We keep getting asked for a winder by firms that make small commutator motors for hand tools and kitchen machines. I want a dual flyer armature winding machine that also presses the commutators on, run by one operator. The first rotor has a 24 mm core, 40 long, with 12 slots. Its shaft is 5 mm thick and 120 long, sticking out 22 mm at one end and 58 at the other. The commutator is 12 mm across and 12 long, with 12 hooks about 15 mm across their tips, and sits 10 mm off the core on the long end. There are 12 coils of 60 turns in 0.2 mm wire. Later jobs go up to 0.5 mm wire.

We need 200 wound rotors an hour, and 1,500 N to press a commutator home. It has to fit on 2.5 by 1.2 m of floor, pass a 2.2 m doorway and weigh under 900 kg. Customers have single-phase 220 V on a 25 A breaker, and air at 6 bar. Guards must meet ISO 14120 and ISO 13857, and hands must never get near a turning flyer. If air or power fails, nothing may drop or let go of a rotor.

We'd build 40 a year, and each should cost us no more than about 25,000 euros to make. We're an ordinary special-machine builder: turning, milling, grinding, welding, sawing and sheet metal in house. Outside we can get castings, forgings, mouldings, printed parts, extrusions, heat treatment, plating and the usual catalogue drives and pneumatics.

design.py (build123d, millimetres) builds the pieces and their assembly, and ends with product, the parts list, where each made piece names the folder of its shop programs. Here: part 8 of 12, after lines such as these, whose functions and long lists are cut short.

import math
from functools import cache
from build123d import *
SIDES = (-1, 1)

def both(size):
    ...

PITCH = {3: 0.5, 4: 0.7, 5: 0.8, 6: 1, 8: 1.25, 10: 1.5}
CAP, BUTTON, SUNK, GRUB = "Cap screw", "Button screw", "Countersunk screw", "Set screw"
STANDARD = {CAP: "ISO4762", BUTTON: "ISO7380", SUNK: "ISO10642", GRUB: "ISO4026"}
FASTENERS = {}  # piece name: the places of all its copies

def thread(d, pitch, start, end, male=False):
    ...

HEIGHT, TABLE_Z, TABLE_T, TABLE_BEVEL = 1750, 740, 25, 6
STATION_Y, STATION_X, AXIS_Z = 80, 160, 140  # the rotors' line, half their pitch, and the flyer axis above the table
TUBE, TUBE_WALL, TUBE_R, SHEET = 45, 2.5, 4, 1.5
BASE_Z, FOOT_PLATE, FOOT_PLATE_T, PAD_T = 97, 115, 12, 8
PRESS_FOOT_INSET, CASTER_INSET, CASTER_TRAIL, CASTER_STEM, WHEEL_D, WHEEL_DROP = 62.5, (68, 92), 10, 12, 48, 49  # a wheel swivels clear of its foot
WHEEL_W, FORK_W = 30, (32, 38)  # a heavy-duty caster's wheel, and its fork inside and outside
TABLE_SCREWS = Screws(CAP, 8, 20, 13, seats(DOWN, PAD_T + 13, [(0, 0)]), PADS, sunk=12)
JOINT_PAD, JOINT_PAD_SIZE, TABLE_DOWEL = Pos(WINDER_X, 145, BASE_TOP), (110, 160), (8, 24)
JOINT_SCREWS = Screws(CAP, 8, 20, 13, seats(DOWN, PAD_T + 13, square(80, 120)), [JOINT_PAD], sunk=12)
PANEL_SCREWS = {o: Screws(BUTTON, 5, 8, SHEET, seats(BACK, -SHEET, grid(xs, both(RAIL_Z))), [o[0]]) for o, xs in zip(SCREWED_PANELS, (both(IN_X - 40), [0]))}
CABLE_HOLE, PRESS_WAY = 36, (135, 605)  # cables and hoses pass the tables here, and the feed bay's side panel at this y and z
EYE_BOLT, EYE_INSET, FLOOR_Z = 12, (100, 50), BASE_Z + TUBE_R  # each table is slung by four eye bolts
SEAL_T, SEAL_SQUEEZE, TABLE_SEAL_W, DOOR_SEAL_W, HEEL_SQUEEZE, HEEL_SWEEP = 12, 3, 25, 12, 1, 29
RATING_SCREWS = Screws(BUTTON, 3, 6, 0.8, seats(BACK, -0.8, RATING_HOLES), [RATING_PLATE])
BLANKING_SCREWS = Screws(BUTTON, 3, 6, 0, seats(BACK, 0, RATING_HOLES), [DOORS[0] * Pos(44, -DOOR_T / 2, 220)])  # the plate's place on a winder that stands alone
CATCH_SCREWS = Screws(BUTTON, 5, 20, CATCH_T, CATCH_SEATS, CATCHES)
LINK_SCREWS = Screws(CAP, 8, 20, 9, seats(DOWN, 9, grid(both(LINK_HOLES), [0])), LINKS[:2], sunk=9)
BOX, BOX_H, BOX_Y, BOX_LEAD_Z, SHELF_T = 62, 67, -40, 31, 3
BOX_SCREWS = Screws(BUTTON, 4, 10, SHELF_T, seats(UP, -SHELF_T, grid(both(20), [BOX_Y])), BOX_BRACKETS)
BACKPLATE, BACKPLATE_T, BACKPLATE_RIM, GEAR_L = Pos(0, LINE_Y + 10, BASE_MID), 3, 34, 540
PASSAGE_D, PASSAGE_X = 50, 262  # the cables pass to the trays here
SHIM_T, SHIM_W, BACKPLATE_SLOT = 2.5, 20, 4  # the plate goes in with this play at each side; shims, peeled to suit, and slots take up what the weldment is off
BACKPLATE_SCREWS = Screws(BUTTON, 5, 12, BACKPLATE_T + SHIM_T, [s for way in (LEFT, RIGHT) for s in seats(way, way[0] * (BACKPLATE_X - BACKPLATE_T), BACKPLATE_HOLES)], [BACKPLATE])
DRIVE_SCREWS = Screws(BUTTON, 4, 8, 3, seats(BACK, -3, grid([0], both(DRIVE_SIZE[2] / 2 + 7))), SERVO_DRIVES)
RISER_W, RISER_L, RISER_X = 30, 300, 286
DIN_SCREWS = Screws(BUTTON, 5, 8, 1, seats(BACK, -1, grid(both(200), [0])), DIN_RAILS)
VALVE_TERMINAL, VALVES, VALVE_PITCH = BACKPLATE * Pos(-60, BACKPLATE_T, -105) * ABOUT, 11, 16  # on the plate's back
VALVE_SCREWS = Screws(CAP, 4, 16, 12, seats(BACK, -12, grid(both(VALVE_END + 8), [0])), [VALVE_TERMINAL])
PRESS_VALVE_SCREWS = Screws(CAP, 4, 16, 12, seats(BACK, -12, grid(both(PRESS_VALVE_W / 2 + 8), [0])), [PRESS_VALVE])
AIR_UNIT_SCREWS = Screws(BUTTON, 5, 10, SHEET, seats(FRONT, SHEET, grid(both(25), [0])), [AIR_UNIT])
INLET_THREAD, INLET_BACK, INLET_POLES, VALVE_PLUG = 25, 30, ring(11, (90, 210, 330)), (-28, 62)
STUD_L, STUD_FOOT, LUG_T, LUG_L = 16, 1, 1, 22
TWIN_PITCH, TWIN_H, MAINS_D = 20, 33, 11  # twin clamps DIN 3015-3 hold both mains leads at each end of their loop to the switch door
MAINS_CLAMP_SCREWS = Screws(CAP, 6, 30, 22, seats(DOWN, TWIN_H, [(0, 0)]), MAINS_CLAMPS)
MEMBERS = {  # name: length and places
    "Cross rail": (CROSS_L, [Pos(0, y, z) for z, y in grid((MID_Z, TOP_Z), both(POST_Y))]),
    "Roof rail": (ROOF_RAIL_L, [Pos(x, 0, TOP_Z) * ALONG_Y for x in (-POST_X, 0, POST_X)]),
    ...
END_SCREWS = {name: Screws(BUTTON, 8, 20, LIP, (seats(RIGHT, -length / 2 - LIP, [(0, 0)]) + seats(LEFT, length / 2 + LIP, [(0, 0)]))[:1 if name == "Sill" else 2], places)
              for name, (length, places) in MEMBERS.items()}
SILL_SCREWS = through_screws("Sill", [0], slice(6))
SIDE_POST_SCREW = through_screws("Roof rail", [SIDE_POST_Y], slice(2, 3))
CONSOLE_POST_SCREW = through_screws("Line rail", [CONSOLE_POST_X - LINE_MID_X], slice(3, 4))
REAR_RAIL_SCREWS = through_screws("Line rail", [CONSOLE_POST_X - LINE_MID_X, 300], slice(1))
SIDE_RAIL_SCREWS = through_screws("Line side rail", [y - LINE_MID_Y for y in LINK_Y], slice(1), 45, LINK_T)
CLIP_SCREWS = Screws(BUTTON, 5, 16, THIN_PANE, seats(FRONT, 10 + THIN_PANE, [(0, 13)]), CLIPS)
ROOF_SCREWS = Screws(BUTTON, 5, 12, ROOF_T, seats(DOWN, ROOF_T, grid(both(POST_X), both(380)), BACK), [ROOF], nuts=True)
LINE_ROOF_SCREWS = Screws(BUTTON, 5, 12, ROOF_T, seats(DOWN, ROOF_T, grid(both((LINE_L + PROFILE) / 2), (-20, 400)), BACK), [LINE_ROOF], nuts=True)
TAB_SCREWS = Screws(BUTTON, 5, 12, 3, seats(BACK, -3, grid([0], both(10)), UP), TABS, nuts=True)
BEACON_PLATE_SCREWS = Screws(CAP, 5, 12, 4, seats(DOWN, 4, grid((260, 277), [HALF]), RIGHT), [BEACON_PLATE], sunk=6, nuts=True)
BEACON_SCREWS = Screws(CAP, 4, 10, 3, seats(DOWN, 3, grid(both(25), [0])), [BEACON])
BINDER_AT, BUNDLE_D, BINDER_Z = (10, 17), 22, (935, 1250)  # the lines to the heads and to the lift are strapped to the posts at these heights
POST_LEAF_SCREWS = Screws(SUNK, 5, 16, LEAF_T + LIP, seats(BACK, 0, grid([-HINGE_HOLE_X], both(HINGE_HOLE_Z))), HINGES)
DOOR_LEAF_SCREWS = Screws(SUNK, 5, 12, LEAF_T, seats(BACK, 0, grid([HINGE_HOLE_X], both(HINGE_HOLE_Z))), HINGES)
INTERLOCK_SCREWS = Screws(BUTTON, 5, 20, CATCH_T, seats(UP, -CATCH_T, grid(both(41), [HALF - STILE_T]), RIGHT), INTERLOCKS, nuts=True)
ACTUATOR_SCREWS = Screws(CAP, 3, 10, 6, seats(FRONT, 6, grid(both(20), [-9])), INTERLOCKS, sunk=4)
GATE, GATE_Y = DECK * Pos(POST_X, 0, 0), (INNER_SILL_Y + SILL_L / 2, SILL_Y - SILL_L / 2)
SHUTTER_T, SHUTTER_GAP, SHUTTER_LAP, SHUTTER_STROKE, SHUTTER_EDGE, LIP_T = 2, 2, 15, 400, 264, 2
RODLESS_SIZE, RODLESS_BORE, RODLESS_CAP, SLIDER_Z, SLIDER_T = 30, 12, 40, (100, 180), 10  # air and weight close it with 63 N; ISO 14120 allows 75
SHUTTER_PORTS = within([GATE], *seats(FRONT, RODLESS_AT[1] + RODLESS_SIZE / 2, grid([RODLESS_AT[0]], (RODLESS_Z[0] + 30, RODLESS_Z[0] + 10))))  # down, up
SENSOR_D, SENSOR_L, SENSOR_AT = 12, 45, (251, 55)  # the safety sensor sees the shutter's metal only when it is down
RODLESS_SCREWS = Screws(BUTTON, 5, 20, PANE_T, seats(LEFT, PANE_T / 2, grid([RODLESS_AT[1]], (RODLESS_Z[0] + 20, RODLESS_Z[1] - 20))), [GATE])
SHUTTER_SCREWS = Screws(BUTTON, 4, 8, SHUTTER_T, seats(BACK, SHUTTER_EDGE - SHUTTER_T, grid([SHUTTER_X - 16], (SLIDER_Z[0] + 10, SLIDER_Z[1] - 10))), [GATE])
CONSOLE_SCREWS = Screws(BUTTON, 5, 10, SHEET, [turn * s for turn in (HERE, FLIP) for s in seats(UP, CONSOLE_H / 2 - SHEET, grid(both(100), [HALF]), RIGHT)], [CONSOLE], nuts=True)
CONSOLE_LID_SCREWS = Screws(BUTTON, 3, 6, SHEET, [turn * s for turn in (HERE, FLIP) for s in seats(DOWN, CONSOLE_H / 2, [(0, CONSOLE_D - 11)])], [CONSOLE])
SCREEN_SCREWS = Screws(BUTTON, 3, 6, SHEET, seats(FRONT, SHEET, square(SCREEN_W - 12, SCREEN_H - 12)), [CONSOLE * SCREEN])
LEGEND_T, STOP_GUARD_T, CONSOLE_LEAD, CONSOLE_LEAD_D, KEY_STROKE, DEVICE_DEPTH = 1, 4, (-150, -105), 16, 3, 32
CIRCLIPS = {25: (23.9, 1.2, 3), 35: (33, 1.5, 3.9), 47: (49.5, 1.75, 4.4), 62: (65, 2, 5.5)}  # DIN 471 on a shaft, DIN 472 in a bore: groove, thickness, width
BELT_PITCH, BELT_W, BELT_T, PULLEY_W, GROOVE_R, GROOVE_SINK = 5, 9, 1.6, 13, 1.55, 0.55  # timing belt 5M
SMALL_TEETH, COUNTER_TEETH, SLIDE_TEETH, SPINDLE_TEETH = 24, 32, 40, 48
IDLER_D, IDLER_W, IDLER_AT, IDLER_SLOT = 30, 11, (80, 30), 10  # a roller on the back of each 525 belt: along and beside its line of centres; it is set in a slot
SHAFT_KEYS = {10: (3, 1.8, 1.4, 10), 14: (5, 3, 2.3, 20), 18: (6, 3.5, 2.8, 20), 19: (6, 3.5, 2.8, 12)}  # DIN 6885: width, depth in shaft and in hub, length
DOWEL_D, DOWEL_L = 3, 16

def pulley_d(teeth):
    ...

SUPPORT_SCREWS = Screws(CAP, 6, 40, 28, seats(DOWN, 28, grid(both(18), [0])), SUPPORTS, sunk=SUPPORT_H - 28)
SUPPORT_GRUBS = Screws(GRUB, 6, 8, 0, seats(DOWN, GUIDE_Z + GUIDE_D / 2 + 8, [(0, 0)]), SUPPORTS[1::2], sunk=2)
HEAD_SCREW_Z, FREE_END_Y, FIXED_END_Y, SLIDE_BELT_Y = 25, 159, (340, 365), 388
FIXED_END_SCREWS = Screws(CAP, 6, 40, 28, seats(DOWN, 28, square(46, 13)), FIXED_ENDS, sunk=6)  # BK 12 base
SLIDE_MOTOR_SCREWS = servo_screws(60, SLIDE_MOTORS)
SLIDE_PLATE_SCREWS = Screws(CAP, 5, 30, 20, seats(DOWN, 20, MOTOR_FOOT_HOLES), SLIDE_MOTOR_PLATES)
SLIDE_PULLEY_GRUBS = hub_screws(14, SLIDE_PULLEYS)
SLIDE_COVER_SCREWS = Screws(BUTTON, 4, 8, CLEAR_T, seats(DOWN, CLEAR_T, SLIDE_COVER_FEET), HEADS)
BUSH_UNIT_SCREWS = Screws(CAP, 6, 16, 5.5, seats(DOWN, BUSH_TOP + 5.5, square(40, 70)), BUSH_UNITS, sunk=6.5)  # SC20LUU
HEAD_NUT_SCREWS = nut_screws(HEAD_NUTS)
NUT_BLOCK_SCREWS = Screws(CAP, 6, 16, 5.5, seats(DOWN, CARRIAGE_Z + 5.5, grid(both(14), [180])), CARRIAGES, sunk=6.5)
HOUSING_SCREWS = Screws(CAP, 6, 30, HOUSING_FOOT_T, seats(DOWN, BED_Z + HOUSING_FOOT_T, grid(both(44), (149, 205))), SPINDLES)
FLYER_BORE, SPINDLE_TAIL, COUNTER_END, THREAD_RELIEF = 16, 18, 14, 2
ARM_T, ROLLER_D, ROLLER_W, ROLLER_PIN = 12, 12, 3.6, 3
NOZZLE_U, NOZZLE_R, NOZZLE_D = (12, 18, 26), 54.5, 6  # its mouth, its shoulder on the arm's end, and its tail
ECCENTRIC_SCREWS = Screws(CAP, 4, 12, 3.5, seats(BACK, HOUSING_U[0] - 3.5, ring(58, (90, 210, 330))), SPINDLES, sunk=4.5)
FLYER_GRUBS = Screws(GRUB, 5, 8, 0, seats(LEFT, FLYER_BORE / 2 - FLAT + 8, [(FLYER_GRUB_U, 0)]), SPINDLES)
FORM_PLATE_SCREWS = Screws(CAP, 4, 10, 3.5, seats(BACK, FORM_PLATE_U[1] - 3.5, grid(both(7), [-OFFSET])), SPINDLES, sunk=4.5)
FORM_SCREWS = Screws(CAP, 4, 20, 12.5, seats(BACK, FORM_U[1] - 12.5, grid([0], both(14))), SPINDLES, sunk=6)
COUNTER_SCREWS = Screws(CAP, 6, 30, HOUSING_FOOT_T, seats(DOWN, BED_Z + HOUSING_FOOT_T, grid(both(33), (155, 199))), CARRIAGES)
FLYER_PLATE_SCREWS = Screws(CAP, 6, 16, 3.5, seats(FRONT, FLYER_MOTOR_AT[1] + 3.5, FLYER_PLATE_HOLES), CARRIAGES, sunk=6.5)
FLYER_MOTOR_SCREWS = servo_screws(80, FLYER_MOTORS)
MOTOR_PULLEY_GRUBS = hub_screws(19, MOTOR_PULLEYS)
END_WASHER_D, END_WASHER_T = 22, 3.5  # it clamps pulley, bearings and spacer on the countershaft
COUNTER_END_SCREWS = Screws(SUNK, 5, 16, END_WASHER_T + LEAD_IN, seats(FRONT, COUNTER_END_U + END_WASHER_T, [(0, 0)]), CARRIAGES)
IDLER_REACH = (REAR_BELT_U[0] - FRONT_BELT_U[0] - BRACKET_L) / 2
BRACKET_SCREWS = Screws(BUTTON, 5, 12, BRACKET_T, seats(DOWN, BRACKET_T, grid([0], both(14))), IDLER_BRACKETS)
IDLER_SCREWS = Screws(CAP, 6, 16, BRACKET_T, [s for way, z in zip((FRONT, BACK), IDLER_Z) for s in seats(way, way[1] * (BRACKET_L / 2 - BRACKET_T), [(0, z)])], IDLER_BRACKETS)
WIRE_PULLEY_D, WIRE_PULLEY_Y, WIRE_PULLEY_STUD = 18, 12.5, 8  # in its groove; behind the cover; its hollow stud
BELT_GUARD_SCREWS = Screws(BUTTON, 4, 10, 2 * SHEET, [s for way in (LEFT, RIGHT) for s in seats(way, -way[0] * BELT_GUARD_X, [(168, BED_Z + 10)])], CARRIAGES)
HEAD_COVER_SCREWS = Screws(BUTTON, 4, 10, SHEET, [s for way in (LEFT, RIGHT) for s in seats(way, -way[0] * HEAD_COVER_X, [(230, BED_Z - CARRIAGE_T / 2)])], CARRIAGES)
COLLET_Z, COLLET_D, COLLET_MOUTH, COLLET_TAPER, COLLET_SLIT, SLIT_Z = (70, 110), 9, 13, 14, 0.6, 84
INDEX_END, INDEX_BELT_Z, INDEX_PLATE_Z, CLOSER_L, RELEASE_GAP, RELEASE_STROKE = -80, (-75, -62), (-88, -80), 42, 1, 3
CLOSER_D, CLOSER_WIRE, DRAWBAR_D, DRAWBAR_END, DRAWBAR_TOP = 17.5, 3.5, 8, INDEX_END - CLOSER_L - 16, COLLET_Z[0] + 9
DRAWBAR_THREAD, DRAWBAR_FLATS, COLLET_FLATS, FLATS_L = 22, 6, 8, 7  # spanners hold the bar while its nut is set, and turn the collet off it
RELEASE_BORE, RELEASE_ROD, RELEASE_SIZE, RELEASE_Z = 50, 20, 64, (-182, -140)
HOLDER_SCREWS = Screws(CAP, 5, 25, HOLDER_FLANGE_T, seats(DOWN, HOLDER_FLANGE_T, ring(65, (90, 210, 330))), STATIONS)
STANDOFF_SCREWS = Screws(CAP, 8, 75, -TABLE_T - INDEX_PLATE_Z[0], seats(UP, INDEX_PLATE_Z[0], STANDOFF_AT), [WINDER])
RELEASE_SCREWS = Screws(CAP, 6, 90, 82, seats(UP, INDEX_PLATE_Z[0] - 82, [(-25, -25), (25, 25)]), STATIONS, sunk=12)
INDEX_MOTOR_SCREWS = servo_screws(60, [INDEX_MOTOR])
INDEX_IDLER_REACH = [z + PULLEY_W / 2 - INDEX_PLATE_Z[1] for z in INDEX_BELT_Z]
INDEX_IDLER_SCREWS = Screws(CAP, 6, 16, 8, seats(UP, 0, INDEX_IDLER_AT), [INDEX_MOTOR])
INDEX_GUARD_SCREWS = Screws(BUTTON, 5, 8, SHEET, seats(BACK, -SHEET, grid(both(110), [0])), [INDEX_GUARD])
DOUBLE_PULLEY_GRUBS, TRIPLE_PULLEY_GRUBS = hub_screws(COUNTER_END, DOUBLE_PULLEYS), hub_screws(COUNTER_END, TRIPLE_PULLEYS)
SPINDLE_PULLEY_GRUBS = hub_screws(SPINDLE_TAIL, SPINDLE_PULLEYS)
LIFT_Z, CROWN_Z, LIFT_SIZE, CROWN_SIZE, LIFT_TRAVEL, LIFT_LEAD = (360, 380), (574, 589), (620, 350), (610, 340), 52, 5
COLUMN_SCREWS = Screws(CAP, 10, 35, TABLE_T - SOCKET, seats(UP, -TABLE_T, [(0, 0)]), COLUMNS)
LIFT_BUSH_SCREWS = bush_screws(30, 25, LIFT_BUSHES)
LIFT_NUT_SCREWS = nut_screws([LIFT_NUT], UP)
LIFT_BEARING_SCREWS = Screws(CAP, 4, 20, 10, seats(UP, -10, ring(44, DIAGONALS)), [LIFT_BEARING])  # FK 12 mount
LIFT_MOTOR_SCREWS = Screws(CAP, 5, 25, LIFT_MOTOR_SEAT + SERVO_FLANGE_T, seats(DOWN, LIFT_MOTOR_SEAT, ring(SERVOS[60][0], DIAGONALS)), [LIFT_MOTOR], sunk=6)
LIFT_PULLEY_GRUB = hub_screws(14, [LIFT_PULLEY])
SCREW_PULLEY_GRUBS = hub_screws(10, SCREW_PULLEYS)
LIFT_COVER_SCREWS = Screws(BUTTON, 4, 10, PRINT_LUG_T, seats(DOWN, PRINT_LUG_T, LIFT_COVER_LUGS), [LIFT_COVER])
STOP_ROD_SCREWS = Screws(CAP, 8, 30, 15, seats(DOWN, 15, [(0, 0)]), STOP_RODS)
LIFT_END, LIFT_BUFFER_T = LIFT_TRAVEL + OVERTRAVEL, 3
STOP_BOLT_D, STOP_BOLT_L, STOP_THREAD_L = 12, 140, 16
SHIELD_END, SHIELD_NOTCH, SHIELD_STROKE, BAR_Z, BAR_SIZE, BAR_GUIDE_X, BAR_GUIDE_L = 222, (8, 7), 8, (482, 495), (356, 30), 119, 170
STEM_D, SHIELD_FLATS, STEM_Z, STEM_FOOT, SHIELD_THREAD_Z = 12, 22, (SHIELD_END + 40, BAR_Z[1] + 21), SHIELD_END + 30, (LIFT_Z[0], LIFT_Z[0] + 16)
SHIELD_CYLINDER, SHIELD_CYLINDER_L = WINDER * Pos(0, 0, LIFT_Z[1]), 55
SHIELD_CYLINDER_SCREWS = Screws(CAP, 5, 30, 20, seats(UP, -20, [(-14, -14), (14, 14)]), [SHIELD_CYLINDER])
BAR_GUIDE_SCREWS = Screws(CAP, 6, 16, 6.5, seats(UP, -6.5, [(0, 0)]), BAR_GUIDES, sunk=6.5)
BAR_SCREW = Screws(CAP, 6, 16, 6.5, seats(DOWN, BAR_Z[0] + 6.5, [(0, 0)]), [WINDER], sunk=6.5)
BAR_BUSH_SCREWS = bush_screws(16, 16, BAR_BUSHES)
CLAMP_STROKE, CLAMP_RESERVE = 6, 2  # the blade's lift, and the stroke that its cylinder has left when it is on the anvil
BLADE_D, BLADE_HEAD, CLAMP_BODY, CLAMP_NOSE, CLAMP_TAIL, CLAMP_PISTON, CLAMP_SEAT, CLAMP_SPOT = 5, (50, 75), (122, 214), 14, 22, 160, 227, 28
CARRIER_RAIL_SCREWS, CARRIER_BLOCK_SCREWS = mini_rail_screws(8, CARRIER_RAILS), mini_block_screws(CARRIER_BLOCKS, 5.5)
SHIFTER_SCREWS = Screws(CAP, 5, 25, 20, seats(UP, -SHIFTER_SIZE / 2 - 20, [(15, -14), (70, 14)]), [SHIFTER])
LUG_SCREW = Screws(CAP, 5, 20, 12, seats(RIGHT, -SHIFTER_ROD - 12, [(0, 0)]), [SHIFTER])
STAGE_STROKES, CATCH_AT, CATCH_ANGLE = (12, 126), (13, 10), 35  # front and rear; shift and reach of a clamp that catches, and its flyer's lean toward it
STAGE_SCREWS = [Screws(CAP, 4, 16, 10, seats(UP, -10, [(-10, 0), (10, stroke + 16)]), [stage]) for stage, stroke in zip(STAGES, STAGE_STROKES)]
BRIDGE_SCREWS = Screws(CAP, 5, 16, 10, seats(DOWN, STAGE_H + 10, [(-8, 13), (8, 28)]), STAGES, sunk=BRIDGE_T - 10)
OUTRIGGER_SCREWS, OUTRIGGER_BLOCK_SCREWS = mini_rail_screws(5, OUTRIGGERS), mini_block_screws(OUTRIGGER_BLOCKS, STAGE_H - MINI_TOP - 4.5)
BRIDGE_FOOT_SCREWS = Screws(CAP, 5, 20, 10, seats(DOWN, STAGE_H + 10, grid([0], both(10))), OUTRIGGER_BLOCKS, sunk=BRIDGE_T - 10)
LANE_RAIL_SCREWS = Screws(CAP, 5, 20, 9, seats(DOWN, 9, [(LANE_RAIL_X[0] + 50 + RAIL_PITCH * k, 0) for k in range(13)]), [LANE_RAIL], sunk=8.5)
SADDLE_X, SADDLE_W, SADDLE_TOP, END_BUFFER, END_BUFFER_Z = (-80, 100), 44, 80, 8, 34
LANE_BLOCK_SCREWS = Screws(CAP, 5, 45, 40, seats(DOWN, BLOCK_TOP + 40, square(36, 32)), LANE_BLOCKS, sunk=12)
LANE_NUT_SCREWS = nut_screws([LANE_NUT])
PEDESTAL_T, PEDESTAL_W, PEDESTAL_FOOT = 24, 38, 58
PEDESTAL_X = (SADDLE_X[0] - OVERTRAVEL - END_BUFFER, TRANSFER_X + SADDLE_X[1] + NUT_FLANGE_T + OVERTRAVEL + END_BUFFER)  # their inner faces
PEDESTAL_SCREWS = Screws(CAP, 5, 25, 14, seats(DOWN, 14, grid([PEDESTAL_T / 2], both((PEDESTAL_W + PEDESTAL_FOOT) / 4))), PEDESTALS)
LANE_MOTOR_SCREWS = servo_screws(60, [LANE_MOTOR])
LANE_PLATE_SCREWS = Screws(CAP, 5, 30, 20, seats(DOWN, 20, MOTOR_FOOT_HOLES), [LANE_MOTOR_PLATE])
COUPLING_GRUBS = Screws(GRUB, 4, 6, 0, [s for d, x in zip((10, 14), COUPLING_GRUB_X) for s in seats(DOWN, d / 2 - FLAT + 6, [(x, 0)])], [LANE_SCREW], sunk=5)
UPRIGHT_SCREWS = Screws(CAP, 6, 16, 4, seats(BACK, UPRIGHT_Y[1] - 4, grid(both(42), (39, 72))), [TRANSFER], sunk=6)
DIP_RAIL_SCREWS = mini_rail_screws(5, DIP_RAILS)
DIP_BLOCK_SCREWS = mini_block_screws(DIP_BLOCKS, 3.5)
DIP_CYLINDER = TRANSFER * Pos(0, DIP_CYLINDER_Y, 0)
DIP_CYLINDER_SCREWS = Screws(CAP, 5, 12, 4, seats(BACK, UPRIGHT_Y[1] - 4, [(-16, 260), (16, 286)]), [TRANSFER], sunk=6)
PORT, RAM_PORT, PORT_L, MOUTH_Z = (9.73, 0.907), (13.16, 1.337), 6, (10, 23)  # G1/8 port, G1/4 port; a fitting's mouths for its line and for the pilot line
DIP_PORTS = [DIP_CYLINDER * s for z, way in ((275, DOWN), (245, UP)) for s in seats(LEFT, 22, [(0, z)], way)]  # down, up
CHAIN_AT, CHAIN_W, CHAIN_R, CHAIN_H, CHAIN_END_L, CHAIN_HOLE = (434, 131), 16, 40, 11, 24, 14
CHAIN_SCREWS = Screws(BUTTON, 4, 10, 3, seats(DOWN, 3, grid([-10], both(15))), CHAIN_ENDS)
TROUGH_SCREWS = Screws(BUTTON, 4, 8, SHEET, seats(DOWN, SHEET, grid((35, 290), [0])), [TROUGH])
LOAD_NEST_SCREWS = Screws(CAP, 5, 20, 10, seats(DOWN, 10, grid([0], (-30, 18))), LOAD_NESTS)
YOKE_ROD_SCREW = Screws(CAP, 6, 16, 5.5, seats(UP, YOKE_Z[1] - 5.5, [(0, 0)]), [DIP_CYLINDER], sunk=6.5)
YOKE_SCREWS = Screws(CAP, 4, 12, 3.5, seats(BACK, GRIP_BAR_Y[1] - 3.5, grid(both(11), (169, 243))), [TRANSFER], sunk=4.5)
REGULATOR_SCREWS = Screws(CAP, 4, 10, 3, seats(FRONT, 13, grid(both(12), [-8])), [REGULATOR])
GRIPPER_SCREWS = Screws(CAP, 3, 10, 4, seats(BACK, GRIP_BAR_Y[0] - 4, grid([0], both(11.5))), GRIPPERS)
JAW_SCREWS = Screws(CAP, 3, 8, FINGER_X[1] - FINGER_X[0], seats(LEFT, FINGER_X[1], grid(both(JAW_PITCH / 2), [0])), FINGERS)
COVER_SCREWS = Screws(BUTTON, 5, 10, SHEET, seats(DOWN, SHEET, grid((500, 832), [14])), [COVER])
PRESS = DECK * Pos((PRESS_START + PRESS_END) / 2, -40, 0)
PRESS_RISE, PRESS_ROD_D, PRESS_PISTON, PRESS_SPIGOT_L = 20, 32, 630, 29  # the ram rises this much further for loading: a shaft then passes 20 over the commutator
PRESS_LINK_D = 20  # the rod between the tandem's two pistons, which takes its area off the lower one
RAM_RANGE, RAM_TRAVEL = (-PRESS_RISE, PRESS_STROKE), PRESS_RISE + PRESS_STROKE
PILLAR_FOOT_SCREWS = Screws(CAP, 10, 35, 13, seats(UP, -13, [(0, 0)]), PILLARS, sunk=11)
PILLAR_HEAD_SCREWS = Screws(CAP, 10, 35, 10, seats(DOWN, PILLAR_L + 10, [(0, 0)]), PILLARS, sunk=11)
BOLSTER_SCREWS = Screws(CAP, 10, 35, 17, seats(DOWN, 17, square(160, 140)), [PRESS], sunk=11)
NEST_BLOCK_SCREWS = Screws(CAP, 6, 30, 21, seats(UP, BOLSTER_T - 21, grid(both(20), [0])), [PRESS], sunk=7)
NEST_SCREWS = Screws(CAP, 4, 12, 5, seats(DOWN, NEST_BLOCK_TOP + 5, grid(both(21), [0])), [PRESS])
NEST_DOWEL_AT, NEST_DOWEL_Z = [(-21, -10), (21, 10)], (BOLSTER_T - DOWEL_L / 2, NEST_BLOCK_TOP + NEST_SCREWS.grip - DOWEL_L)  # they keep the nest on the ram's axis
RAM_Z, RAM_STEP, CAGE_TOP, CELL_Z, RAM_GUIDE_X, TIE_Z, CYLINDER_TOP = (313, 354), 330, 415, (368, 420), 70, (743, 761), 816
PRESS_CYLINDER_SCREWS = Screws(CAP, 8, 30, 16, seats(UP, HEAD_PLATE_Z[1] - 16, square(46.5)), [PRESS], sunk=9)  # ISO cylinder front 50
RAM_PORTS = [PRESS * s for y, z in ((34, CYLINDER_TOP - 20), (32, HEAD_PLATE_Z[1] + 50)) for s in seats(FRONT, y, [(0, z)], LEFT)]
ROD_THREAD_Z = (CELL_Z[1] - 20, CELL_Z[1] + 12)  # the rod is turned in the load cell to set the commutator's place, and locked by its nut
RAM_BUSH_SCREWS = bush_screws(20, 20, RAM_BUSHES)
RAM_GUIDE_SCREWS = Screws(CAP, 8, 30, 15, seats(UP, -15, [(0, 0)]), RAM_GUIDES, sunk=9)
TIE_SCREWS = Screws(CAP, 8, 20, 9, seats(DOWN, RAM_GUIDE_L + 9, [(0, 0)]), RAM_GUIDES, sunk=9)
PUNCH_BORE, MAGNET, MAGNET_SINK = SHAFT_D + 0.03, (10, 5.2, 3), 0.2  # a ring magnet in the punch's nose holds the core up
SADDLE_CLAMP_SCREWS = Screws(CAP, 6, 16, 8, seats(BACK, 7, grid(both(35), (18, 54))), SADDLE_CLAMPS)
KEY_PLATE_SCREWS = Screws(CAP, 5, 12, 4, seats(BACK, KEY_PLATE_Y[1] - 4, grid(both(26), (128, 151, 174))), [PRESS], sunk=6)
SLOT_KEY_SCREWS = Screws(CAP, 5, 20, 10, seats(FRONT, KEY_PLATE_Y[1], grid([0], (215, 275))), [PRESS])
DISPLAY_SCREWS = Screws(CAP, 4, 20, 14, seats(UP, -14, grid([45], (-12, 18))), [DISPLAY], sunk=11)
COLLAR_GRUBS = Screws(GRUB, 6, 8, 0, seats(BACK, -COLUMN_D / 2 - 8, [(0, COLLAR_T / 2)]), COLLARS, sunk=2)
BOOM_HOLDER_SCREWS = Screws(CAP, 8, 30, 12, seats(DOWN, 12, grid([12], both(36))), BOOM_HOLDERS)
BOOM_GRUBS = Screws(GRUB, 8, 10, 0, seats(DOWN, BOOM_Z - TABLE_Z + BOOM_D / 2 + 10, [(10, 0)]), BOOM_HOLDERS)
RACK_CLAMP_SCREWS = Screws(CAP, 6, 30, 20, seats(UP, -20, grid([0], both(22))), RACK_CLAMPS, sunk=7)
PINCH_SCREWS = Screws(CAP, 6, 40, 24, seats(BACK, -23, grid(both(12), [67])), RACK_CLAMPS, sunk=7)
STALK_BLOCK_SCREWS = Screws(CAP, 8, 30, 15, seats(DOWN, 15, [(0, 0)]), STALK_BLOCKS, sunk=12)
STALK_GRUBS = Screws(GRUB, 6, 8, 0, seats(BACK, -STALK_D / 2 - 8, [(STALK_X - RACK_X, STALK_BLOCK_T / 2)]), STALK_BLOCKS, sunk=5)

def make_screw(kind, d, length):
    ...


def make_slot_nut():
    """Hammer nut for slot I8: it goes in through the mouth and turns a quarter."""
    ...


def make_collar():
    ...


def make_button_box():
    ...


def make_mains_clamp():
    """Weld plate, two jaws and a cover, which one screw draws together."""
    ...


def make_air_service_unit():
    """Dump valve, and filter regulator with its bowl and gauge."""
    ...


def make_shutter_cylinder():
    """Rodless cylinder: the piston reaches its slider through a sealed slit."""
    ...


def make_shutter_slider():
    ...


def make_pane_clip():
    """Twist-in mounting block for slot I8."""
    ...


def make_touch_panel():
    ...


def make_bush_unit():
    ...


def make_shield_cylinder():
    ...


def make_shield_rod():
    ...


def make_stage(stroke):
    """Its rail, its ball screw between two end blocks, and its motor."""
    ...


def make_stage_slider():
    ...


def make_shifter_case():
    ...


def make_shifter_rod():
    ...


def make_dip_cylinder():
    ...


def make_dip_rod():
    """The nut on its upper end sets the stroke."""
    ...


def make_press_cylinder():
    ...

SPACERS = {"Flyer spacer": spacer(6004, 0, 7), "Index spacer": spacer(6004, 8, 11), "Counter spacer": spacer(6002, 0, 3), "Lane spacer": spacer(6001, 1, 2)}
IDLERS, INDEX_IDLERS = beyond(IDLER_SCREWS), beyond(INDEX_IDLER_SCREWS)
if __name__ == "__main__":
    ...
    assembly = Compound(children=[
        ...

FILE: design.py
        *[p * make_slot_nut() for p in FASTENERS["Slot nut"]],  # Slot nut
        *[p * make_screw(CAP, 3, 8) for p in FASTENERS["Cap screw M3x8"]],  # Cap screw M3x8
        *[p * make_screw(CAP, 3, 10) for p in FASTENERS["Cap screw M3x10"]],  # Cap screw M3x10
        *[p * make_screw(CAP, 3, 12) for p in FASTENERS["Cap screw M3x12"]],  # Cap screw M3x12
        *[p * make_screw(CAP, 4, 10) for p in FASTENERS["Cap screw M4x10"]],  # Cap screw M4x10
        *[p * make_screw(CAP, 4, 12) for p in FASTENERS["Cap screw M4x12"]],  # Cap screw M4x12
        *[p * make_screw(CAP, 4, 16) for p in FASTENERS["Cap screw M4x16"]],  # Cap screw M4x16
        *[p * make_screw(CAP, 4, 20) for p in FASTENERS["Cap screw M4x20"]],  # Cap screw M4x20
        *[p * make_screw(CAP, 5, 12) for p in FASTENERS["Cap screw M5x12"]],  # Cap screw M5x12
        *[p * make_screw(CAP, 5, 16) for p in FASTENERS["Cap screw M5x16"]],  # Cap screw M5x16
        *[p * make_screw(CAP, 5, 20) for p in FASTENERS["Cap screw M5x20"]],  # Cap screw M5x20
        *[p * make_screw(CAP, 5, 25) for p in FASTENERS["Cap screw M5x25"]],  # Cap screw M5x25
        *[p * make_screw(CAP, 5, 30) for p in FASTENERS["Cap screw M5x30"]],  # Cap screw M5x30
        *[p * make_screw(CAP, 5, 45) for p in FASTENERS["Cap screw M5x45"]],  # Cap screw M5x45
        *[p * make_screw(CAP, 6, 16) for p in FASTENERS["Cap screw M6x16"]],  # Cap screw M6x16
        *[p * make_screw(CAP, 6, 25) for p in FASTENERS["Cap screw M6x25"]],  # Cap screw M6x25
        *[p * make_screw(CAP, 6, 30) for p in FASTENERS["Cap screw M6x30"]],  # Cap screw M6x30
        *[p * make_screw(CAP, 6, 40) for p in FASTENERS["Cap screw M6x40"]],  # Cap screw M6x40
        *[p * make_screw(CAP, 6, 90) for p in FASTENERS["Cap screw M6x90"]],  # Cap screw M6x90
        *[p * make_screw(CAP, 8, 20) for p in FASTENERS["Cap screw M8x20"]],  # Cap screw M8x20
        *[p * make_screw(CAP, 8, 30) for p in FASTENERS["Cap screw M8x30"]],  # Cap screw M8x30
        *[p * make_screw(CAP, 8, 45) for p in FASTENERS["Cap screw M8x45"]],  # Cap screw M8x45
        *[p * make_screw(CAP, 8, 75) for p in FASTENERS["Cap screw M8x75"]],  # Cap screw M8x75
        *[p * make_screw(CAP, 10, 35) for p in FASTENERS["Cap screw M10x35"]],  # Cap screw M10x35
        *[p * make_screw(BUTTON, 3, 6) for p in FASTENERS["Button screw M3x6"]],  # Button screw M3x6
        *[p * make_screw(BUTTON, 4, 8) for p in FASTENERS["Button screw M4x8"]],  # Button screw M4x8
        *[p * make_screw(BUTTON, 4, 10) for p in FASTENERS["Button screw M4x10"]],  # Button screw M4x10
        *[p * make_screw(BUTTON, 5, 8) for p in FASTENERS["Button screw M5x8"]],  # Button screw M5x8
        *[p * make_screw(BUTTON, 5, 10) for p in FASTENERS["Button screw M5x10"]],  # Button screw M5x10
        *[p * make_screw(BUTTON, 5, 12) for p in FASTENERS["Button screw M5x12"]],  # Button screw M5x12
        *[p * make_screw(BUTTON, 5, 16) for p in FASTENERS["Button screw M5x16"]],  # Button screw M5x16
        *[p * make_screw(BUTTON, 5, 20) for p in FASTENERS["Button screw M5x20"]],  # Button screw M5x20
        *[p * make_screw(BUTTON, 8, 20) for p in FASTENERS["Button screw M8x20"]],  # Button screw M8x20
        *[p * make_screw(SUNK, 5, 12) for p in FASTENERS["Countersunk screw M5x12"]],  # Countersunk screw M5x12
        *[p * make_screw(SUNK, 5, 16) for p in FASTENERS["Countersunk screw M5x16"]],  # Countersunk screw M5x16
        *[p * make_screw(GRUB, 4, 6) for p in FASTENERS["Set screw M4x6"]],  # Set screw M4x6
        *[p * make_screw(GRUB, 5, 8) for p in FASTENERS["Set screw M5x8"]],  # Set screw M5x8
        *[p * make_screw(GRUB, 6, 8) for p in FASTENERS["Set screw M6x8"]],  # Set screw M6x8
        *[p * make_screw(GRUB, 8, 10) for p in FASTENERS["Set screw M8x10"]],  # Set screw M8x10
    ])

    # ============================================================ Pieces
    PIECES = {}
    ALU, BRIGHT, PAINT, BLACK, PLATED = "#cfe0e1 anodised", "steel", "#cdc8c2 paint", "black plastic", "#cfcaba nickel"

    def made(material, finish, *names, **more):
        PIECES.update({name: {"folder": name.lower().replace(" ", "_"), "material": material, "finish": finish, **more} for name in names})

    def bought(what, material, *parts, **more):
        """parts: (name, finish, grams) and, if it has any, its threads."""
        for name, finish, grams, *threads in parts:
            PIECES[name] = {"bought": what, "material": material, "finish": finish, "grams": grams, **({"threads": threads[0]} if threads else {}), **more}

    def z_thread(d, pitch, start, end, male=False, at=(0, 0)):
        return [thread(d, pitch, (*at, start), (*at, end), male)]

    def port_threads(place, ports, size=PORT):
        return [thread(*size, *[(place.inverse() * port * Pos(0, 0, z)).position for z in (0, -PORT_L - 2)]) for port in ports]

    STEEL, ALUMINIUM = "mild steel S235", "aluminium 6061-T6"
    made(STEEL, PAINT, "Leg", "Caster plate", "Foot plate", "Table pad", "Joint pad", "Winder front rail", "Winder rear rail", "Winder left rail", "Winder short rail", "Feed side rail",
         "Feed front rail", "Feed rear rail", "Press front rail", "Press rear rail", "Press side rail")
    made("steel DC01", PAINT, "Winder floor", "Feed floor", "Press floor", "Winder left panel", "Winder rear panel", "Fan panel", "Feed rear panel", "Feed side panel",
         "Press rear panel", "Press side panel", "Switch door", "Socket door", "Feed door", "Press door", "Switch recess", "Socket recess", "Console", "Console lid",
         "Belt guard", "Belt tray", "Head cover", "Motor hood", "Index guard", "Lane cover", "Joining tab", "Box bracket", "Cable tray", "Press cable tray", "Chain trough")
    made(STEEL, "zinc steel", "Hinge strip", "Idler bracket")
    made("galvanised steel DX51D", "zinc steel", "Backplate")
    made(STEEL, PLATED, "Winder table", "Feed table", "Press table", "Bolster", "Tie plate", "Back bar", "Key plate", "Index plate", "Clamp bridge")
    made("aluminium 6063-T6", ALU, "Guard post", "Side post", "Console post", *MEMBERS)
    made("aluminium 5052-H32", ALU, "Door frame", "Rear door frame", "Side door frame", "Shutter")
    made("PA12", "#3a3d40 plastic", "Lift belt cover")
    made("PET", "clear", "Slide belt cover")
    made("rubber NBR", "black rubber", "Shutter lip")
    made("aluminium 5052-H32", "#5d6180 anodised", "Rating plate")
    made("PC", "#a4a4a2 clear", "Upper pane", "Upper side pane", "Left pane", "Right pane", "Door pane", "Side door pane", "Shutter guide")
    made("PC", "#747472 clear", "Upper line pane", "Rear pane", "Winder roof", "Line roof")
    made(ALUMINIUM, ALU, "Link plate", "Beacon plate", "Rod support", "Slide motor plate", "Nut block", "Carriage plate", "Spindle housing", "Counter block", "Flyer motor plate",
         "Standoff", "Release spacer", "Crown plate", "Cross bar", "Clamp carrier", "Bridge foot", "Pedestal", "Lane motor plate", "Saddle", "Upright", "Lower bar", "Upper bar",
         "Yoke", "Head plate", "Cell cage", "Ram plate", "Nest block", "Saddle clamp", "Boom holder", "Rack clamp", "Stalk block")
    made(ALUMINIUM, ALU, "Lift plate", threads=[t for x in both(STATION_X) for t in z_thread(16, 1.5, *LIFT_Z, at=(x, 0))])
    made(ALUMINIUM, "#cfcaba anodised", "Rack beam")
    made("aluminium 7075-T6", "aluminium", "Flyer")
    made("hardened shaft steel", "chrome", "Guide rod", "Column", "Bar guide", "Ram guide")
    made("hardened shaft steel", "chrome", "Shield stem", threads=z_thread(10, 1, STEM_FOOT, STEM_Z[0] - THREAD_RELIEF, True) + z_thread(8, 1.25, STEM_Z[1], BAR_Z[1] - 4, True))
    made("steel C45", "chrome", "Pillar", "Boom", "Stalk")
    made("steel C45", BRIGHT, "Eccentric frame", "Toothed sleeve", "Eccentric flange", "Holder housing", "Stop rod", "Right core jaw", "Left core jaw", "Shaft jaw", "Slot key",
         "Loading nest", *SPACERS)
    made("alloy steel 42CrMo4", BRIGHT, "Flyer spindle", "Countershaft", "Index spindle")
    made("alloy steel 42CrMo4", BRIGHT, "Draw bar", threads=z_thread(6, 1, COLLET_Z[0] + THREAD_RELIEF, DRAWBAR_TOP, True) + z_thread(DRAWBAR_D, 1.25, DRAWBAR_END, DRAWBAR_END + DRAWBAR_THREAD, True))
    made("spring steel", BRIGHT, "Collet", threads=z_thread(6, 1, COLLET_Z[0], DRAWBAR_TOP + 2))
    made("spring steel", "blackened steel", "Closing spring", "Balance spring", "Clamp spring")
    made("tool steel O1", "chrome", "Winding form", "Nest")
    made("nitriding steel 31CrMoV9", BRIGHT, "Wire hook")
    made("nitriding steel 31CrMoV9", BRIGHT, "Outer shield", threads=z_thread(16, 1.5, SHIELD_THREAD_Z[0] + 3, SHIELD_THREAD_Z[1], True))
    made("nitriding steel 31CrMoV9", BRIGHT, "Inner shield", threads=z_thread(10, 1, STEM_FOOT - 2, STEM_Z[0]))
    made("tool steel O1", "chrome", "Punch", threads=z_thread(10, 1.5, CELL_Z[0], CELL_Z[0] + 12, True))
    made("tool steel O1", BRIGHT, "Wire blade")
    made("brass C360", "brass", "Form plate", "Form liner")

    PIECES.update({name: {"bought": f"{STANDARD[name.rpartition(' ')[0]]} {name.rpartition(' ')[2]}"} for name in FASTENERS if name != "Slot nut"})
    PIECES.update({f"Nut M{d}": {"bought": f"ISO4032 M{d}"} for d in (5, 6, 8, 16)})
    PIECES.update({name: {"bought": f"ISO4035 {size}"} for name, size in (("Wire pulley nut", "M8"), ("Sensor nut", "M12x1"), ("Thin nut M16", "M16x1.5"))})
    # All are sealed on both sides and greased for life, but for the flyer spindles' pairs: these are sealed outward, and open toward the grease cup
    for name, kind, inner, outer in ((6001, "6001-2RS C3 NR, with snap ring", 7, 16), (6002, "6002-2RS C3 NR, with snap ring", 10, 22), (6005, "6005-2RS C3", 26, 54), (6900, "6900-2RS", 3, 7),
                                     (6004, "6004-RS C3 NR, with snap ring on the sealed side", 22, 50), ("6004 sealed", "6004-2RS C3 NR, with snap ring", 22, 50)):
        bought(f"deep groove ball bearing {kind}", "steel", (f"Bearing {name} inner", BRIGHT, inner), (f"Bearing {name} outer", BRIGHT, outer))
    bought("double-row angular contact ball bearing 3007-2RS C3", "steel", ("Bearing 3007 inner", BRIGHT, 85), ("Bearing 3007 outer", BRIGHT, 150))
    for d, grams in ((25, 2), (35, 4), (47, 6), (62, 12)):
        bought(f"circlip DIN {471 + (CIRCLIPS[d][0] > d)} {d} x {CIRCLIPS[d][1]}", "spring steel", (f"Circlip {d}", "blackened steel", grams), flexible=True)
    bought("self-locking flange nut M8", "steel", ("Spring nut", "zinc steel", 7, z_thread(DRAWBAR_D, 1.25, 0, 8)))
    bought(f"shoulder screw {STOP_BOLT_D} x {STOP_BOLT_L}, M10", "steel", ("Stop bolt", BRIGHT, 135, z_thread(10, 1.5, STOP_BOLT_L, STOP_BOLT_L + STOP_THREAD_L, True)))
    bought(f"weld stud M6 x {STUD_L} for earthing", "steel", ("Earth stud", "copper", 4, z_thread(6, 1, STUD_FOOT, STUD_L, True)))
    bought("ring terminal M6 for earth wire 6 mm2", "copper", ("Earth lug", "zinc steel", 2))
    for name, d, t, grams in (("Table bush", CABLE_HOLE, TABLE_T, 10), ("Panel bush", CABLE_HOLE, SHEET, 3), ("Console bush", CONSOLE_LEAD_D, SHEET, 1),
                              ("Backplate bush", PASSAGE_D, BACKPLATE_T, 6)):
        bought(f"snap-in membrane cable grommet {d} for a wall of {t}", "TPE", (name, "black rubber", grams))
    bought(f"end bracket of drag chain {CHAIN_W} x {CHAIN_W}, radius {CHAIN_R}", "PA6", ("Chain bracket", BLACK, 8))
    for control, check, size, port, tube, grams in (("Speed control", "Pilot check valve", "G1/8", PORT, 4, 25), ("Ram speed control", "Ram check valve", "G1/4", RAM_PORT, 6, 45)):
        bought(f"one-way flow control valve {size}, push-in {tube}, with a branch 4", "brass", (control, "chrome", grams, z_thread(*port, 0, -PORT_L, True)))
        bought(f"pilot check valve with flow control {size}, push-in {tube}, pilot 4", "brass", (check, "chrome", grams + 15, z_thread(*port, 0, -PORT_L, True)))
    PIECES.update({name: {"bought": f"ISO2338 {d}x{length}"} for name, (d, length) in (("Roller pin", (ROLLER_PIN, ARM_T)), ("Tooling dowel", (DOWEL_D, DOWEL_L)), ("Table dowel", TABLE_DOWEL))})
    for name, d, grams in (("Screw key", 10, 0.7), ("Countershaft key", COUNTER_END, 4), ("Spindle key", SPINDLE_TAIL, 5)):
        bought("parallel key DIN 6885 A {0} x {0} x {3}".format(*SHAFT_KEYS[d]), "steel", (name, BRIGHT, grams))
    bought(f"slotted laminated shim {SHIM_W} x {SHIM_W} for M5, peeled to {SHIM_T}", "steel", ("Backplate shim", BRIGHT, 6))
    bought(f"countersunk shaft end washer {END_WASHER_D} x {END_WASHER_T} for M5", "steel", ("End washer", "zinc steel", 9))
    bought("neodymium ring magnet {} x {} x {}".format(*MAGNET), "steel", ("Punch magnet", "chrome", 1.3))
    bought(f"screw plug M{EYE_BOLT}", "PA6", ("Eye plug", BLACK, 2, z_thread(EYE_BOLT, 1.75, 0, -10, True)))
    for name, size, grams in (("Table seal", f"{TABLE_SEAL_W} x {SEAL_T}", 60), ("Door seal", f"{DOOR_SEAL_W} x {SEAL_T}", 40), ("Meeting seal", "10 x 3", 2)):
        bought(f"self-adhesive EPDM foam strip {size}", "foam", (name, "black rubber", grams))
    bought("hammer nut M5 for slot 8", "steel", ("Slot nut", "zinc steel", 4, z_thread(5, 0.8, -1.5, -8)))
    for name, d in (("Cable binder", 8), ("Bundle binder", BUNDLE_D)):
        bought(f"snap-in cable tie base for slot 8, with a strap for {d} mm", "PA6", (name, BLACK, 5))
    bought(f"twin cable clamp DIN 3015-3, 2 x {MAINS_D}, with weld plate", "steel", ("Mains cable clamp", "zinc steel", 65, MAINS_CLAMP_SCREWS.threads(make_mains_clamp())))
    bought("levelling foot M16 x 90", "steel", ("Levelling foot", "chrome", 520, z_thread(16, 2, 46, 115, True)))
    bought(f"heavy-duty swivel caster {WHEEL_D} x {WHEEL_W}, cast polyamide wheel, stem M12, 300 kg", "steel",
           ("Caster fork", "chrome", 170, z_thread(CASTER_STEM, 1.75, 0, FOOT_PLATE_T, True)), ("Caster wheel", "black plastic", 60))
    bought("filter fan 125, 24 V 4 W", "ABS", ("Filter fan", "#cdc8c2 plastic", 220))
    bought("blind grommet 20", "rubber", ("Grommet", "black rubber", 2))
    bought("blind grommet 25", "rubber", ("Large grommet", "black rubber", 3))
    bought("rocker switch 26 x 26, 250 V 16 A", "PA6", ("Rocker switch", BLACK, 16))
    bought("lockable main switch 25 A, 22 mm mounting", "PA6", ("Isolator plate", "#d9a400 plastic", 30, z_thread(22, 1.5, 0, -14, True)), ("Isolator knob", "#d8141a plastic", 25))
    bought("switch block 2 poles 25 A", "PA6", ("Isolator switch", BLACK, 140, z_thread(22, 1.5, -SHEET, -16)))
    bought("recessed pull 100 for 1.5 mm sheet", "ABS", ("Cabinet pull", "#b9b9c8 plastic", 24), inside="#3c4446 plastic")
    bought("recessed pull 100 for 5 mm pane", "ABS", ("Pane pull", "#b9b9c8 plastic", 24), inside="#3c4446 plastic")
    bought("flush cabinet lock 75", "ABS", ("Door lock", "chrome", 25), ("Lock cam", "chrome", 25))
    bought("weld-on barrel bolt 8 x 60, with a detent at each end", "steel", ("Bolt barrel", "zinc steel", 60), ("Door bolt", "zinc steel", 35))
    bought("shoulder screw 8 x 4, M6", "steel", ("Door pivot", "zinc steel", 6, z_thread(6, 1, 0, -6, True)))
    bought("nylon washer 8.2 x 16 x 2", "PA6", ("Pivot washer", "white plastic", 0.4))
    bought("magnetic door catch 80", "PA6", ("Door catch", BLACK, 45))
    bought("coded door interlock with magnetic guard lock 500 N and a catch of 30 N, 24 V 5 W", "PA6", ("Door interlock", BLACK, 260))
    bought("coded steel actuator plate for the magnetic guard lock", "steel", ("Door actuator", "zinc steel", 75))
    bought("inductive safety sensor M12, two channels, 24 V", "brass", ("Shutter sensor", "chrome", 30, z_thread(SENSOR_D, 1, 0, SENSOR_L, True)))
    bought("button box, one 22 mm hole, with cable gland M12", "ABS", ("Button box", "#cdc8c2 plastic", 90, BOX_SCREWS.threads(make_button_box()) + z_thread(22, 1.5, BOX_H, BOX_H - 5, at=(0, BOX_Y))))
    bought("emergency stop shroud", "PA6", ("Stop guard", "#e8a000 plastic", 15))
    DEVICE = "22 mm control switch with its operator and contacts, 24 V"
    bought(DEVICE, "zinc", ("Button body", "chrome", 40, z_thread(22, 1.5, 0, -DEVICE_DEPTH, True)))
    bought(DEVICE, "PC", ("Selector knob", BLACK, 4), ("Green cap", "#3fe02a plastic", 3), ("Red cap", "#e3151b plastic", 3),
           ("Yellow cap", "#f2ee3c plastic", 3), ("Stop mushroom", "#e3151b plastic", 10))
    bought("22 mm metal push button, 24 V", "zinc", ("Start button", "chrome", 45, z_thread(22, 1.5, 0, -DEVICE_DEPTH, True)))
    bought("nut M22 x 1.5 for push buttons", "zinc", ("Button nut", "chrome", 5, z_thread(22, 1.5, 0, 5)))
    bought("legend plate for 22 mm push buttons", "PC", ("Legend plate", "white plastic", 1))
    bought("emergency stop disc for 22 mm push buttons", "PC", ("Stop disc", "#d9a400 plastic", 2))
    bought("two-axis servo drive 220 V, 2 x 750 W, with safe torque off", "aluminium", ("Flyer drive", "#2b2b2e plastic", 1900))
    bought("two-axis servo drive 220 V, 2 x 400 W, with a safe torque off for each axis", "aluminium", ("Axis drive", "#2b2b2e plastic", 1700))
    bought("self-adhesive slotted wiring duct 40 x 60 x 540", "PVC", ("Wiring duct", "#8d9094 plastic", 230))
    bought(f"self-adhesive slotted wiring duct {RISER_W} x 60 x {RISER_L}", "PVC", ("Riser duct", "#8d9094 plastic", 110))
    bought("DIN rail 35 x 7.5 x 540", "steel", ("DIN rail", "zinc steel", 190))

    for name, what, finish, grams in (("Breaker", "circuit breaker 2 poles C25", "white plastic", 220), ("Line filter", "mains filter 250 V 25 A", "aluminium", 500),
                                      ("Control breaker", "circuit breaker 1 pole and neutral C6", "white plastic", 120),
                                      ("Contactor", "contactor 25 A, coil 24 V", "#8d9094 plastic", 380), ("Power supply", "power supply 220 V to 24 V 20 A", "aluminium", 1100),
                                      ("Standstill monitor", "safe standstill monitor 24 V", "#e8c000 plastic", 170),
                                      ("Start relay", "two-hand safety relay 24 V, type III C", "#e8c000 plastic", 170),
                                      ("Safety relay", "safety relay 24 V, two channels, with delayed contacts", "#e8c000 plastic", 190),
                                      ("Shutter relay", "safety relay 24 V for a two-channel sensor, three contacts 6 A", "#e8c000 plastic", 150),
                                      ("Motion controller", "motion controller 12 axes with 32 inputs and 32 outputs, 24 V 15 W", "#2b2b2e plastic", 1100),
                                      ("Stage driver", "two-axis closed-loop stepper driver on the controller's bus, 24 V, 2 x 1.5 A", "#2b2b2e plastic", 220),
                                      ("Earth terminals", "earth terminal blocks, 5 ways", "#7ab648 plastic", 110), ("Terminal strip", "terminal blocks, 30 double-deck ways, 12 with a fuse of 2 A", "#8d9094 plastic", 620)):
        bought(what, "PA6", (name, finish, grams))
    bought(f"valve terminal with {VALVES} solenoid valves 5/2, 24 V 1 W each, the second on a double check spacer with a hand release", "aluminium", ("Valve terminal", "aluminium", 1740))
    bought("monitored twin press safety valve 5/2, 24 V 4 W", "aluminium", ("Press valve", "aluminium", 750))
    bought("air service unit G1/4: soft-start and dump valve 24 V, filter, regulator, gauge", "aluminium",
           ("Air service unit", "aluminium", 750, AIR_UNIT_SCREWS.threads(make_air_service_unit()) + [thread(13.16, 1.337, (s * 55, -24, 0), (s * 42, -24, 0)) for s in SIDES]))
    bought("mains inlet: panel plug M25, 3 poles, 250 V 25 A", "PA6", ("Mains inlet", BLACK, 35, z_thread(INLET_THREAD, 1.5, 0, -12, True)))
    bought("lock nut M25 x 1.5", "PA6", ("Inlet nut", BLACK, 3, z_thread(INLET_THREAD, 1.5, 0, 6)))
    bought("twist-in pane mounting block for slot 8", "PA6", ("Pane clip", "#6f6c69 plastic", 12, CLIP_SCREWS.threads(make_pane_clip())))
    bought("folding signal lamp 24 V 3 W", "PC", ("Beacon stand", "chrome", 230), ("Beacon lens", "#35f0f5 plastic", 50))
    bought("butt hinge 48 x 44 for slot profile", "zinc", ("Post leaf", "#9b98aa paint", 45), ("Door leaf", "#9b98aa paint", 38))
    bought("touch panel 10 inch, 24 V 15 W", "ABS", ("Touch panel", "#242424 plastic", 850, SCREEN_SCREWS.threads(make_touch_panel())), ("Touch glass", "#062a33 plastic", 100))
    bought("polyurethane buffer ring 19.5 x 30 x 4", "rubber PU", ("Rod buffer", "black rubber", 2))
    bought(f"polyurethane buffer ring 12.2 x 18 x {LIFT_BUFFER_T}", "rubber PU", ("Lift buffer", "black rubber", 0.5))
    bought(f"polyurethane buffer 12 x {END_BUFFER}, M6", "steel", ("End buffer", "black rubber", 5, [thread(6, 1, (0, 0, 0), (10, 0, 0), True)]))
    bought("linear bush unit SC20LUU", "aluminium", ("Bush unit", "aluminium", 500, BUSH_UNIT_SCREWS.threads(make_bush_unit())))
    bought("ball screw 1605 x 242", "steel", ("Head ball screw", BRIGHT, 320, [thread(12, 1, (0, FIXED_END_Y[1], 0), (0, FIXED_END_Y[1] + 9, 0), True)]), ("Head ball nut", BRIGHT, 190))
    bought("ball screw 1605 x 279", "steel", ("Lift ball screw", BRIGHT, 390, z_thread(12, 1, CROWN_Z[0], CROWN_Z[0] + 9, True)), ("Lift ball nut", BRIGHT, 190))
    bought("ball screw 1620 x 932", "steel", ("Lane ball nut", BRIGHT, 190),
           ("Lane ball screw", BRIGHT, 1350, [thread(12, 1, (PEDESTAL_X[1] + PEDESTAL_T, 0, 0), (PEDESTAL_X[1] + PEDESTAL_T + 9, 0, 0), True)]))
    bought("screw support bearing BK12", "steel", ("Fixed screw support", "blackened steel", 350), ("Fixed support sleeve", BRIGHT, 60))
    bought("screw support bearing FK12", "steel", ("Lift screw support", "blackened steel", 185), ("Lift support sleeve", BRIGHT, 65))
    bought("lock nut M12 x 1", "steel", ("Screw lock nut", "blackened steel", 15, z_thread(12, 1, 0, 8)))
    bought("lock nut KM4, M20 x 1", "steel", ("Spindle lock nut", BRIGHT, 20, z_thread(20, 1, 0, 6)))
    bought("servo motor 60, 220 V 400 W 1.27 N m 3000 rpm", "aluminium", ("Axis servo", "#2b2b2e paint", 1030), ("Axis servo shaft", BRIGHT, 220))
    bought("servo motor 60 with brake, 220 V 400 W 1.27 N m 3000 rpm", "aluminium", ("Lift servo", "#2b2b2e paint", 1480), ("Lift servo shaft", BRIGHT, 220))
    bought("servo motor 80, 220 V 750 W 2.39 N m 3000 rpm", "aluminium", ("Flyer servo", "#2b2b2e paint", 2230), ("Flyer servo shaft", BRIGHT, 270))
    for name, teeth, d, tracks, grams in (("Slide motor pulley", SLIDE_TEETH, 14, 1, 100), ("Screw pulley", SMALL_TEETH, 10, 1, 34), ("Lift motor pulley", SMALL_TEETH, 14, 1, 31),
                                          ("Flyer motor pulley", COUNTER_TEETH, 19, 1, 55), ("Double pulley", COUNTER_TEETH, 14, 2, 120), ("Triple pulley", COUNTER_TEETH, 14, 3, 180),
                                          ("Spindle pulley", SPINDLE_TEETH, 18, 2, 280)):
        bought(f"timing pulley 5M, {teeth} teeth, {tracks * PULLEY_W} wide, bore {d} with keyway", "aluminium",
               (name, "aluminium", grams, [thread(4, PITCH[4], (pulley_d(teeth) / 2, 0, PULLEY_W / 2), (d / 2, 0, PULLEY_W / 2))]))
    for name, reach in zip(("Belt idler", "Left index idler", "Right index idler"), (IDLER_REACH, *INDEX_IDLER_REACH)):
        bought(f"belt idler roller {IDLER_D} x {IDLER_W} on a stud {reach:g} long, tapped M6", "steel", (name, BRIGHT, round(35 + 1.5 * reach), z_thread(6, 1, 0, 14)))
    for name, length in (("Slide belt", 480), ("Motor belt", 330), ("Sleeve belt", 525), ("Spindle belt", 525), ("Lift belt", 260)):
        bought(f"timing belt {length}-5M-{BELT_W}", "rubber CR", (name, "black rubber", length / 25))
    bought("grease cup M10 x 1", "steel", ("Grease cup", "chrome", 45, z_thread(10, 1, 0, -8, True)))
    bought("ceramic wire roller 12 x 3, on its own ball race", "alumina", ("Wire roller", "#e9b8c0 plastic", 1))
    bought("ceramic wire eyelet 8 x 3", "alumina", ("Wire eyelet", "#e9b8c0 plastic", 1))
    bought(f"ceramic wire nozzle {NOZZLE_D} x 3", "alumina", ("Wire nozzle", "#e9b8c0 plastic", 2))
    bought(f"ceramic wire pulley {WIRE_PULLEY_D} in a fork with a hollow stud M8", "aluminium", ("Wire pulley", "aluminium", 8, [thread(WIRE_PULLEY_STUD, 1.25, (0, 0, 0), (0, -6, 0), True)]))
    bought(f"compact air cylinder {RELEASE_BORE} x {RELEASE_STROKE}, spring return, with reed switch", "aluminium", ("Release cylinder", "aluminium", 290), ("Release rod", BRIGHT, 120))
    bought("compact air cylinder 25 x 8 with two reed switches", "aluminium", ("Shield cylinder", "aluminium", 170, SHIELD_CYLINDER_SCREWS.threads(make_shield_cylinder())),
           ("Shield rod", "chrome", 65, BAR_SCREW.threads(make_shield_rod(), SHIELD_CYLINDER)))
    bought(f"tandem mini air cylinder 16 x {CLAMP_STROKE + CLAMP_RESERVE}, single-acting, pulling", "aluminium",
           ("Clamp cylinder", "aluminium", 70, z_thread(16, 1.5, CLAMP_BODY[0], CLAMP_BODY[0] - CLAMP_NOSE, True) + z_thread(16, 1.5, CLAMP_BODY[1], CLAMP_BODY[1] + CLAMP_TAIL, True)),
           ("Clamp rod", BRIGHT, 30, z_thread(6, 1, BLADE_HEAD[1] - 10, BLADE_HEAD[1], True)))
    for name, stroke, screws in zip(("Front stage", "Rear stage"), STAGE_STROKES, STAGE_SCREWS):
        bought(f"linear actuator with ball screw and closed-loop stepper motor, 24 V 20 W, stroke {stroke}", "aluminium",
               (name, "aluminium", 220 + 1.5 * stroke, screws.threads(make_stage(stroke))), (f"{name} slider", BRIGHT, 90, BRIDGE_SCREWS.threads(make_stage_slider())))
    bought("air cylinder 25 x 50 with adjustable stroke and two reed switches", "aluminium",
           ("Dip cylinder", ALU, 330, DIP_CYLINDER_SCREWS.threads(make_dip_cylinder(), DIP_CYLINDER) + port_threads(DIP_CYLINDER, DIP_PORTS)),
           ("Dip rod", "chrome", 290, YOKE_ROD_SCREW.threads(make_dip_rod())))
    bought(f"tandem air cylinder 50 x {RAM_TRAVEL}, heavy rod {PRESS_ROD_D}, rod {PRESS_LINK_D} between its pistons, with two reed switches", "aluminium",
           ("Press cylinder", ALU, 2300, PRESS_CYLINDER_SCREWS.threads(make_press_cylinder()) + port_threads(PRESS, RAM_PORTS, RAM_PORT)),
           ("Press rod", "chrome", 1500, z_thread(16, 1.5, *ROD_THREAD_Z[::-1], True)))
    bought(f"rodless air cylinder {RODLESS_BORE} x {SHUTTER_STROKE}, cushioned, with two reed switches", "aluminium",
           ("Shutter cylinder", "aluminium", 720, RODLESS_SCREWS.threads(make_shutter_cylinder()) + port_threads(GATE, SHUTTER_PORTS)),
           ("Shutter slider", "aluminium", 110, SHUTTER_SCREWS.threads(make_shutter_slider())))
    bought("servo linear actuator with ball screw, 220 V 100 W, stroke 28", "aluminium", ("Shifter case", "aluminium", 780, SHIFTER_SCREWS.threads(make_shifter_case())),
           ("Shifter rod", "chrome", 90, LUG_SCREW.threads(make_shifter_rod())))
    bought("angular air gripper cylinder 10, 180 degrees, closed by spring", "aluminium", ("Gripper body", ALU, 60), ("Gripper finger", BRIGHT, 9))
    bought("air regulator G1/8 with gauge and bracket", "aluminium", ("Regulator", ALU, 170))
    bought("shaft collar 30 x 48 x 12", "steel", ("Shaft collar", "chrome", 100, COLLAR_GRUBS.threads(make_collar())))
    bought("flanged linear bush LMK30", "steel", ("Lift bush", "chrome", 480))
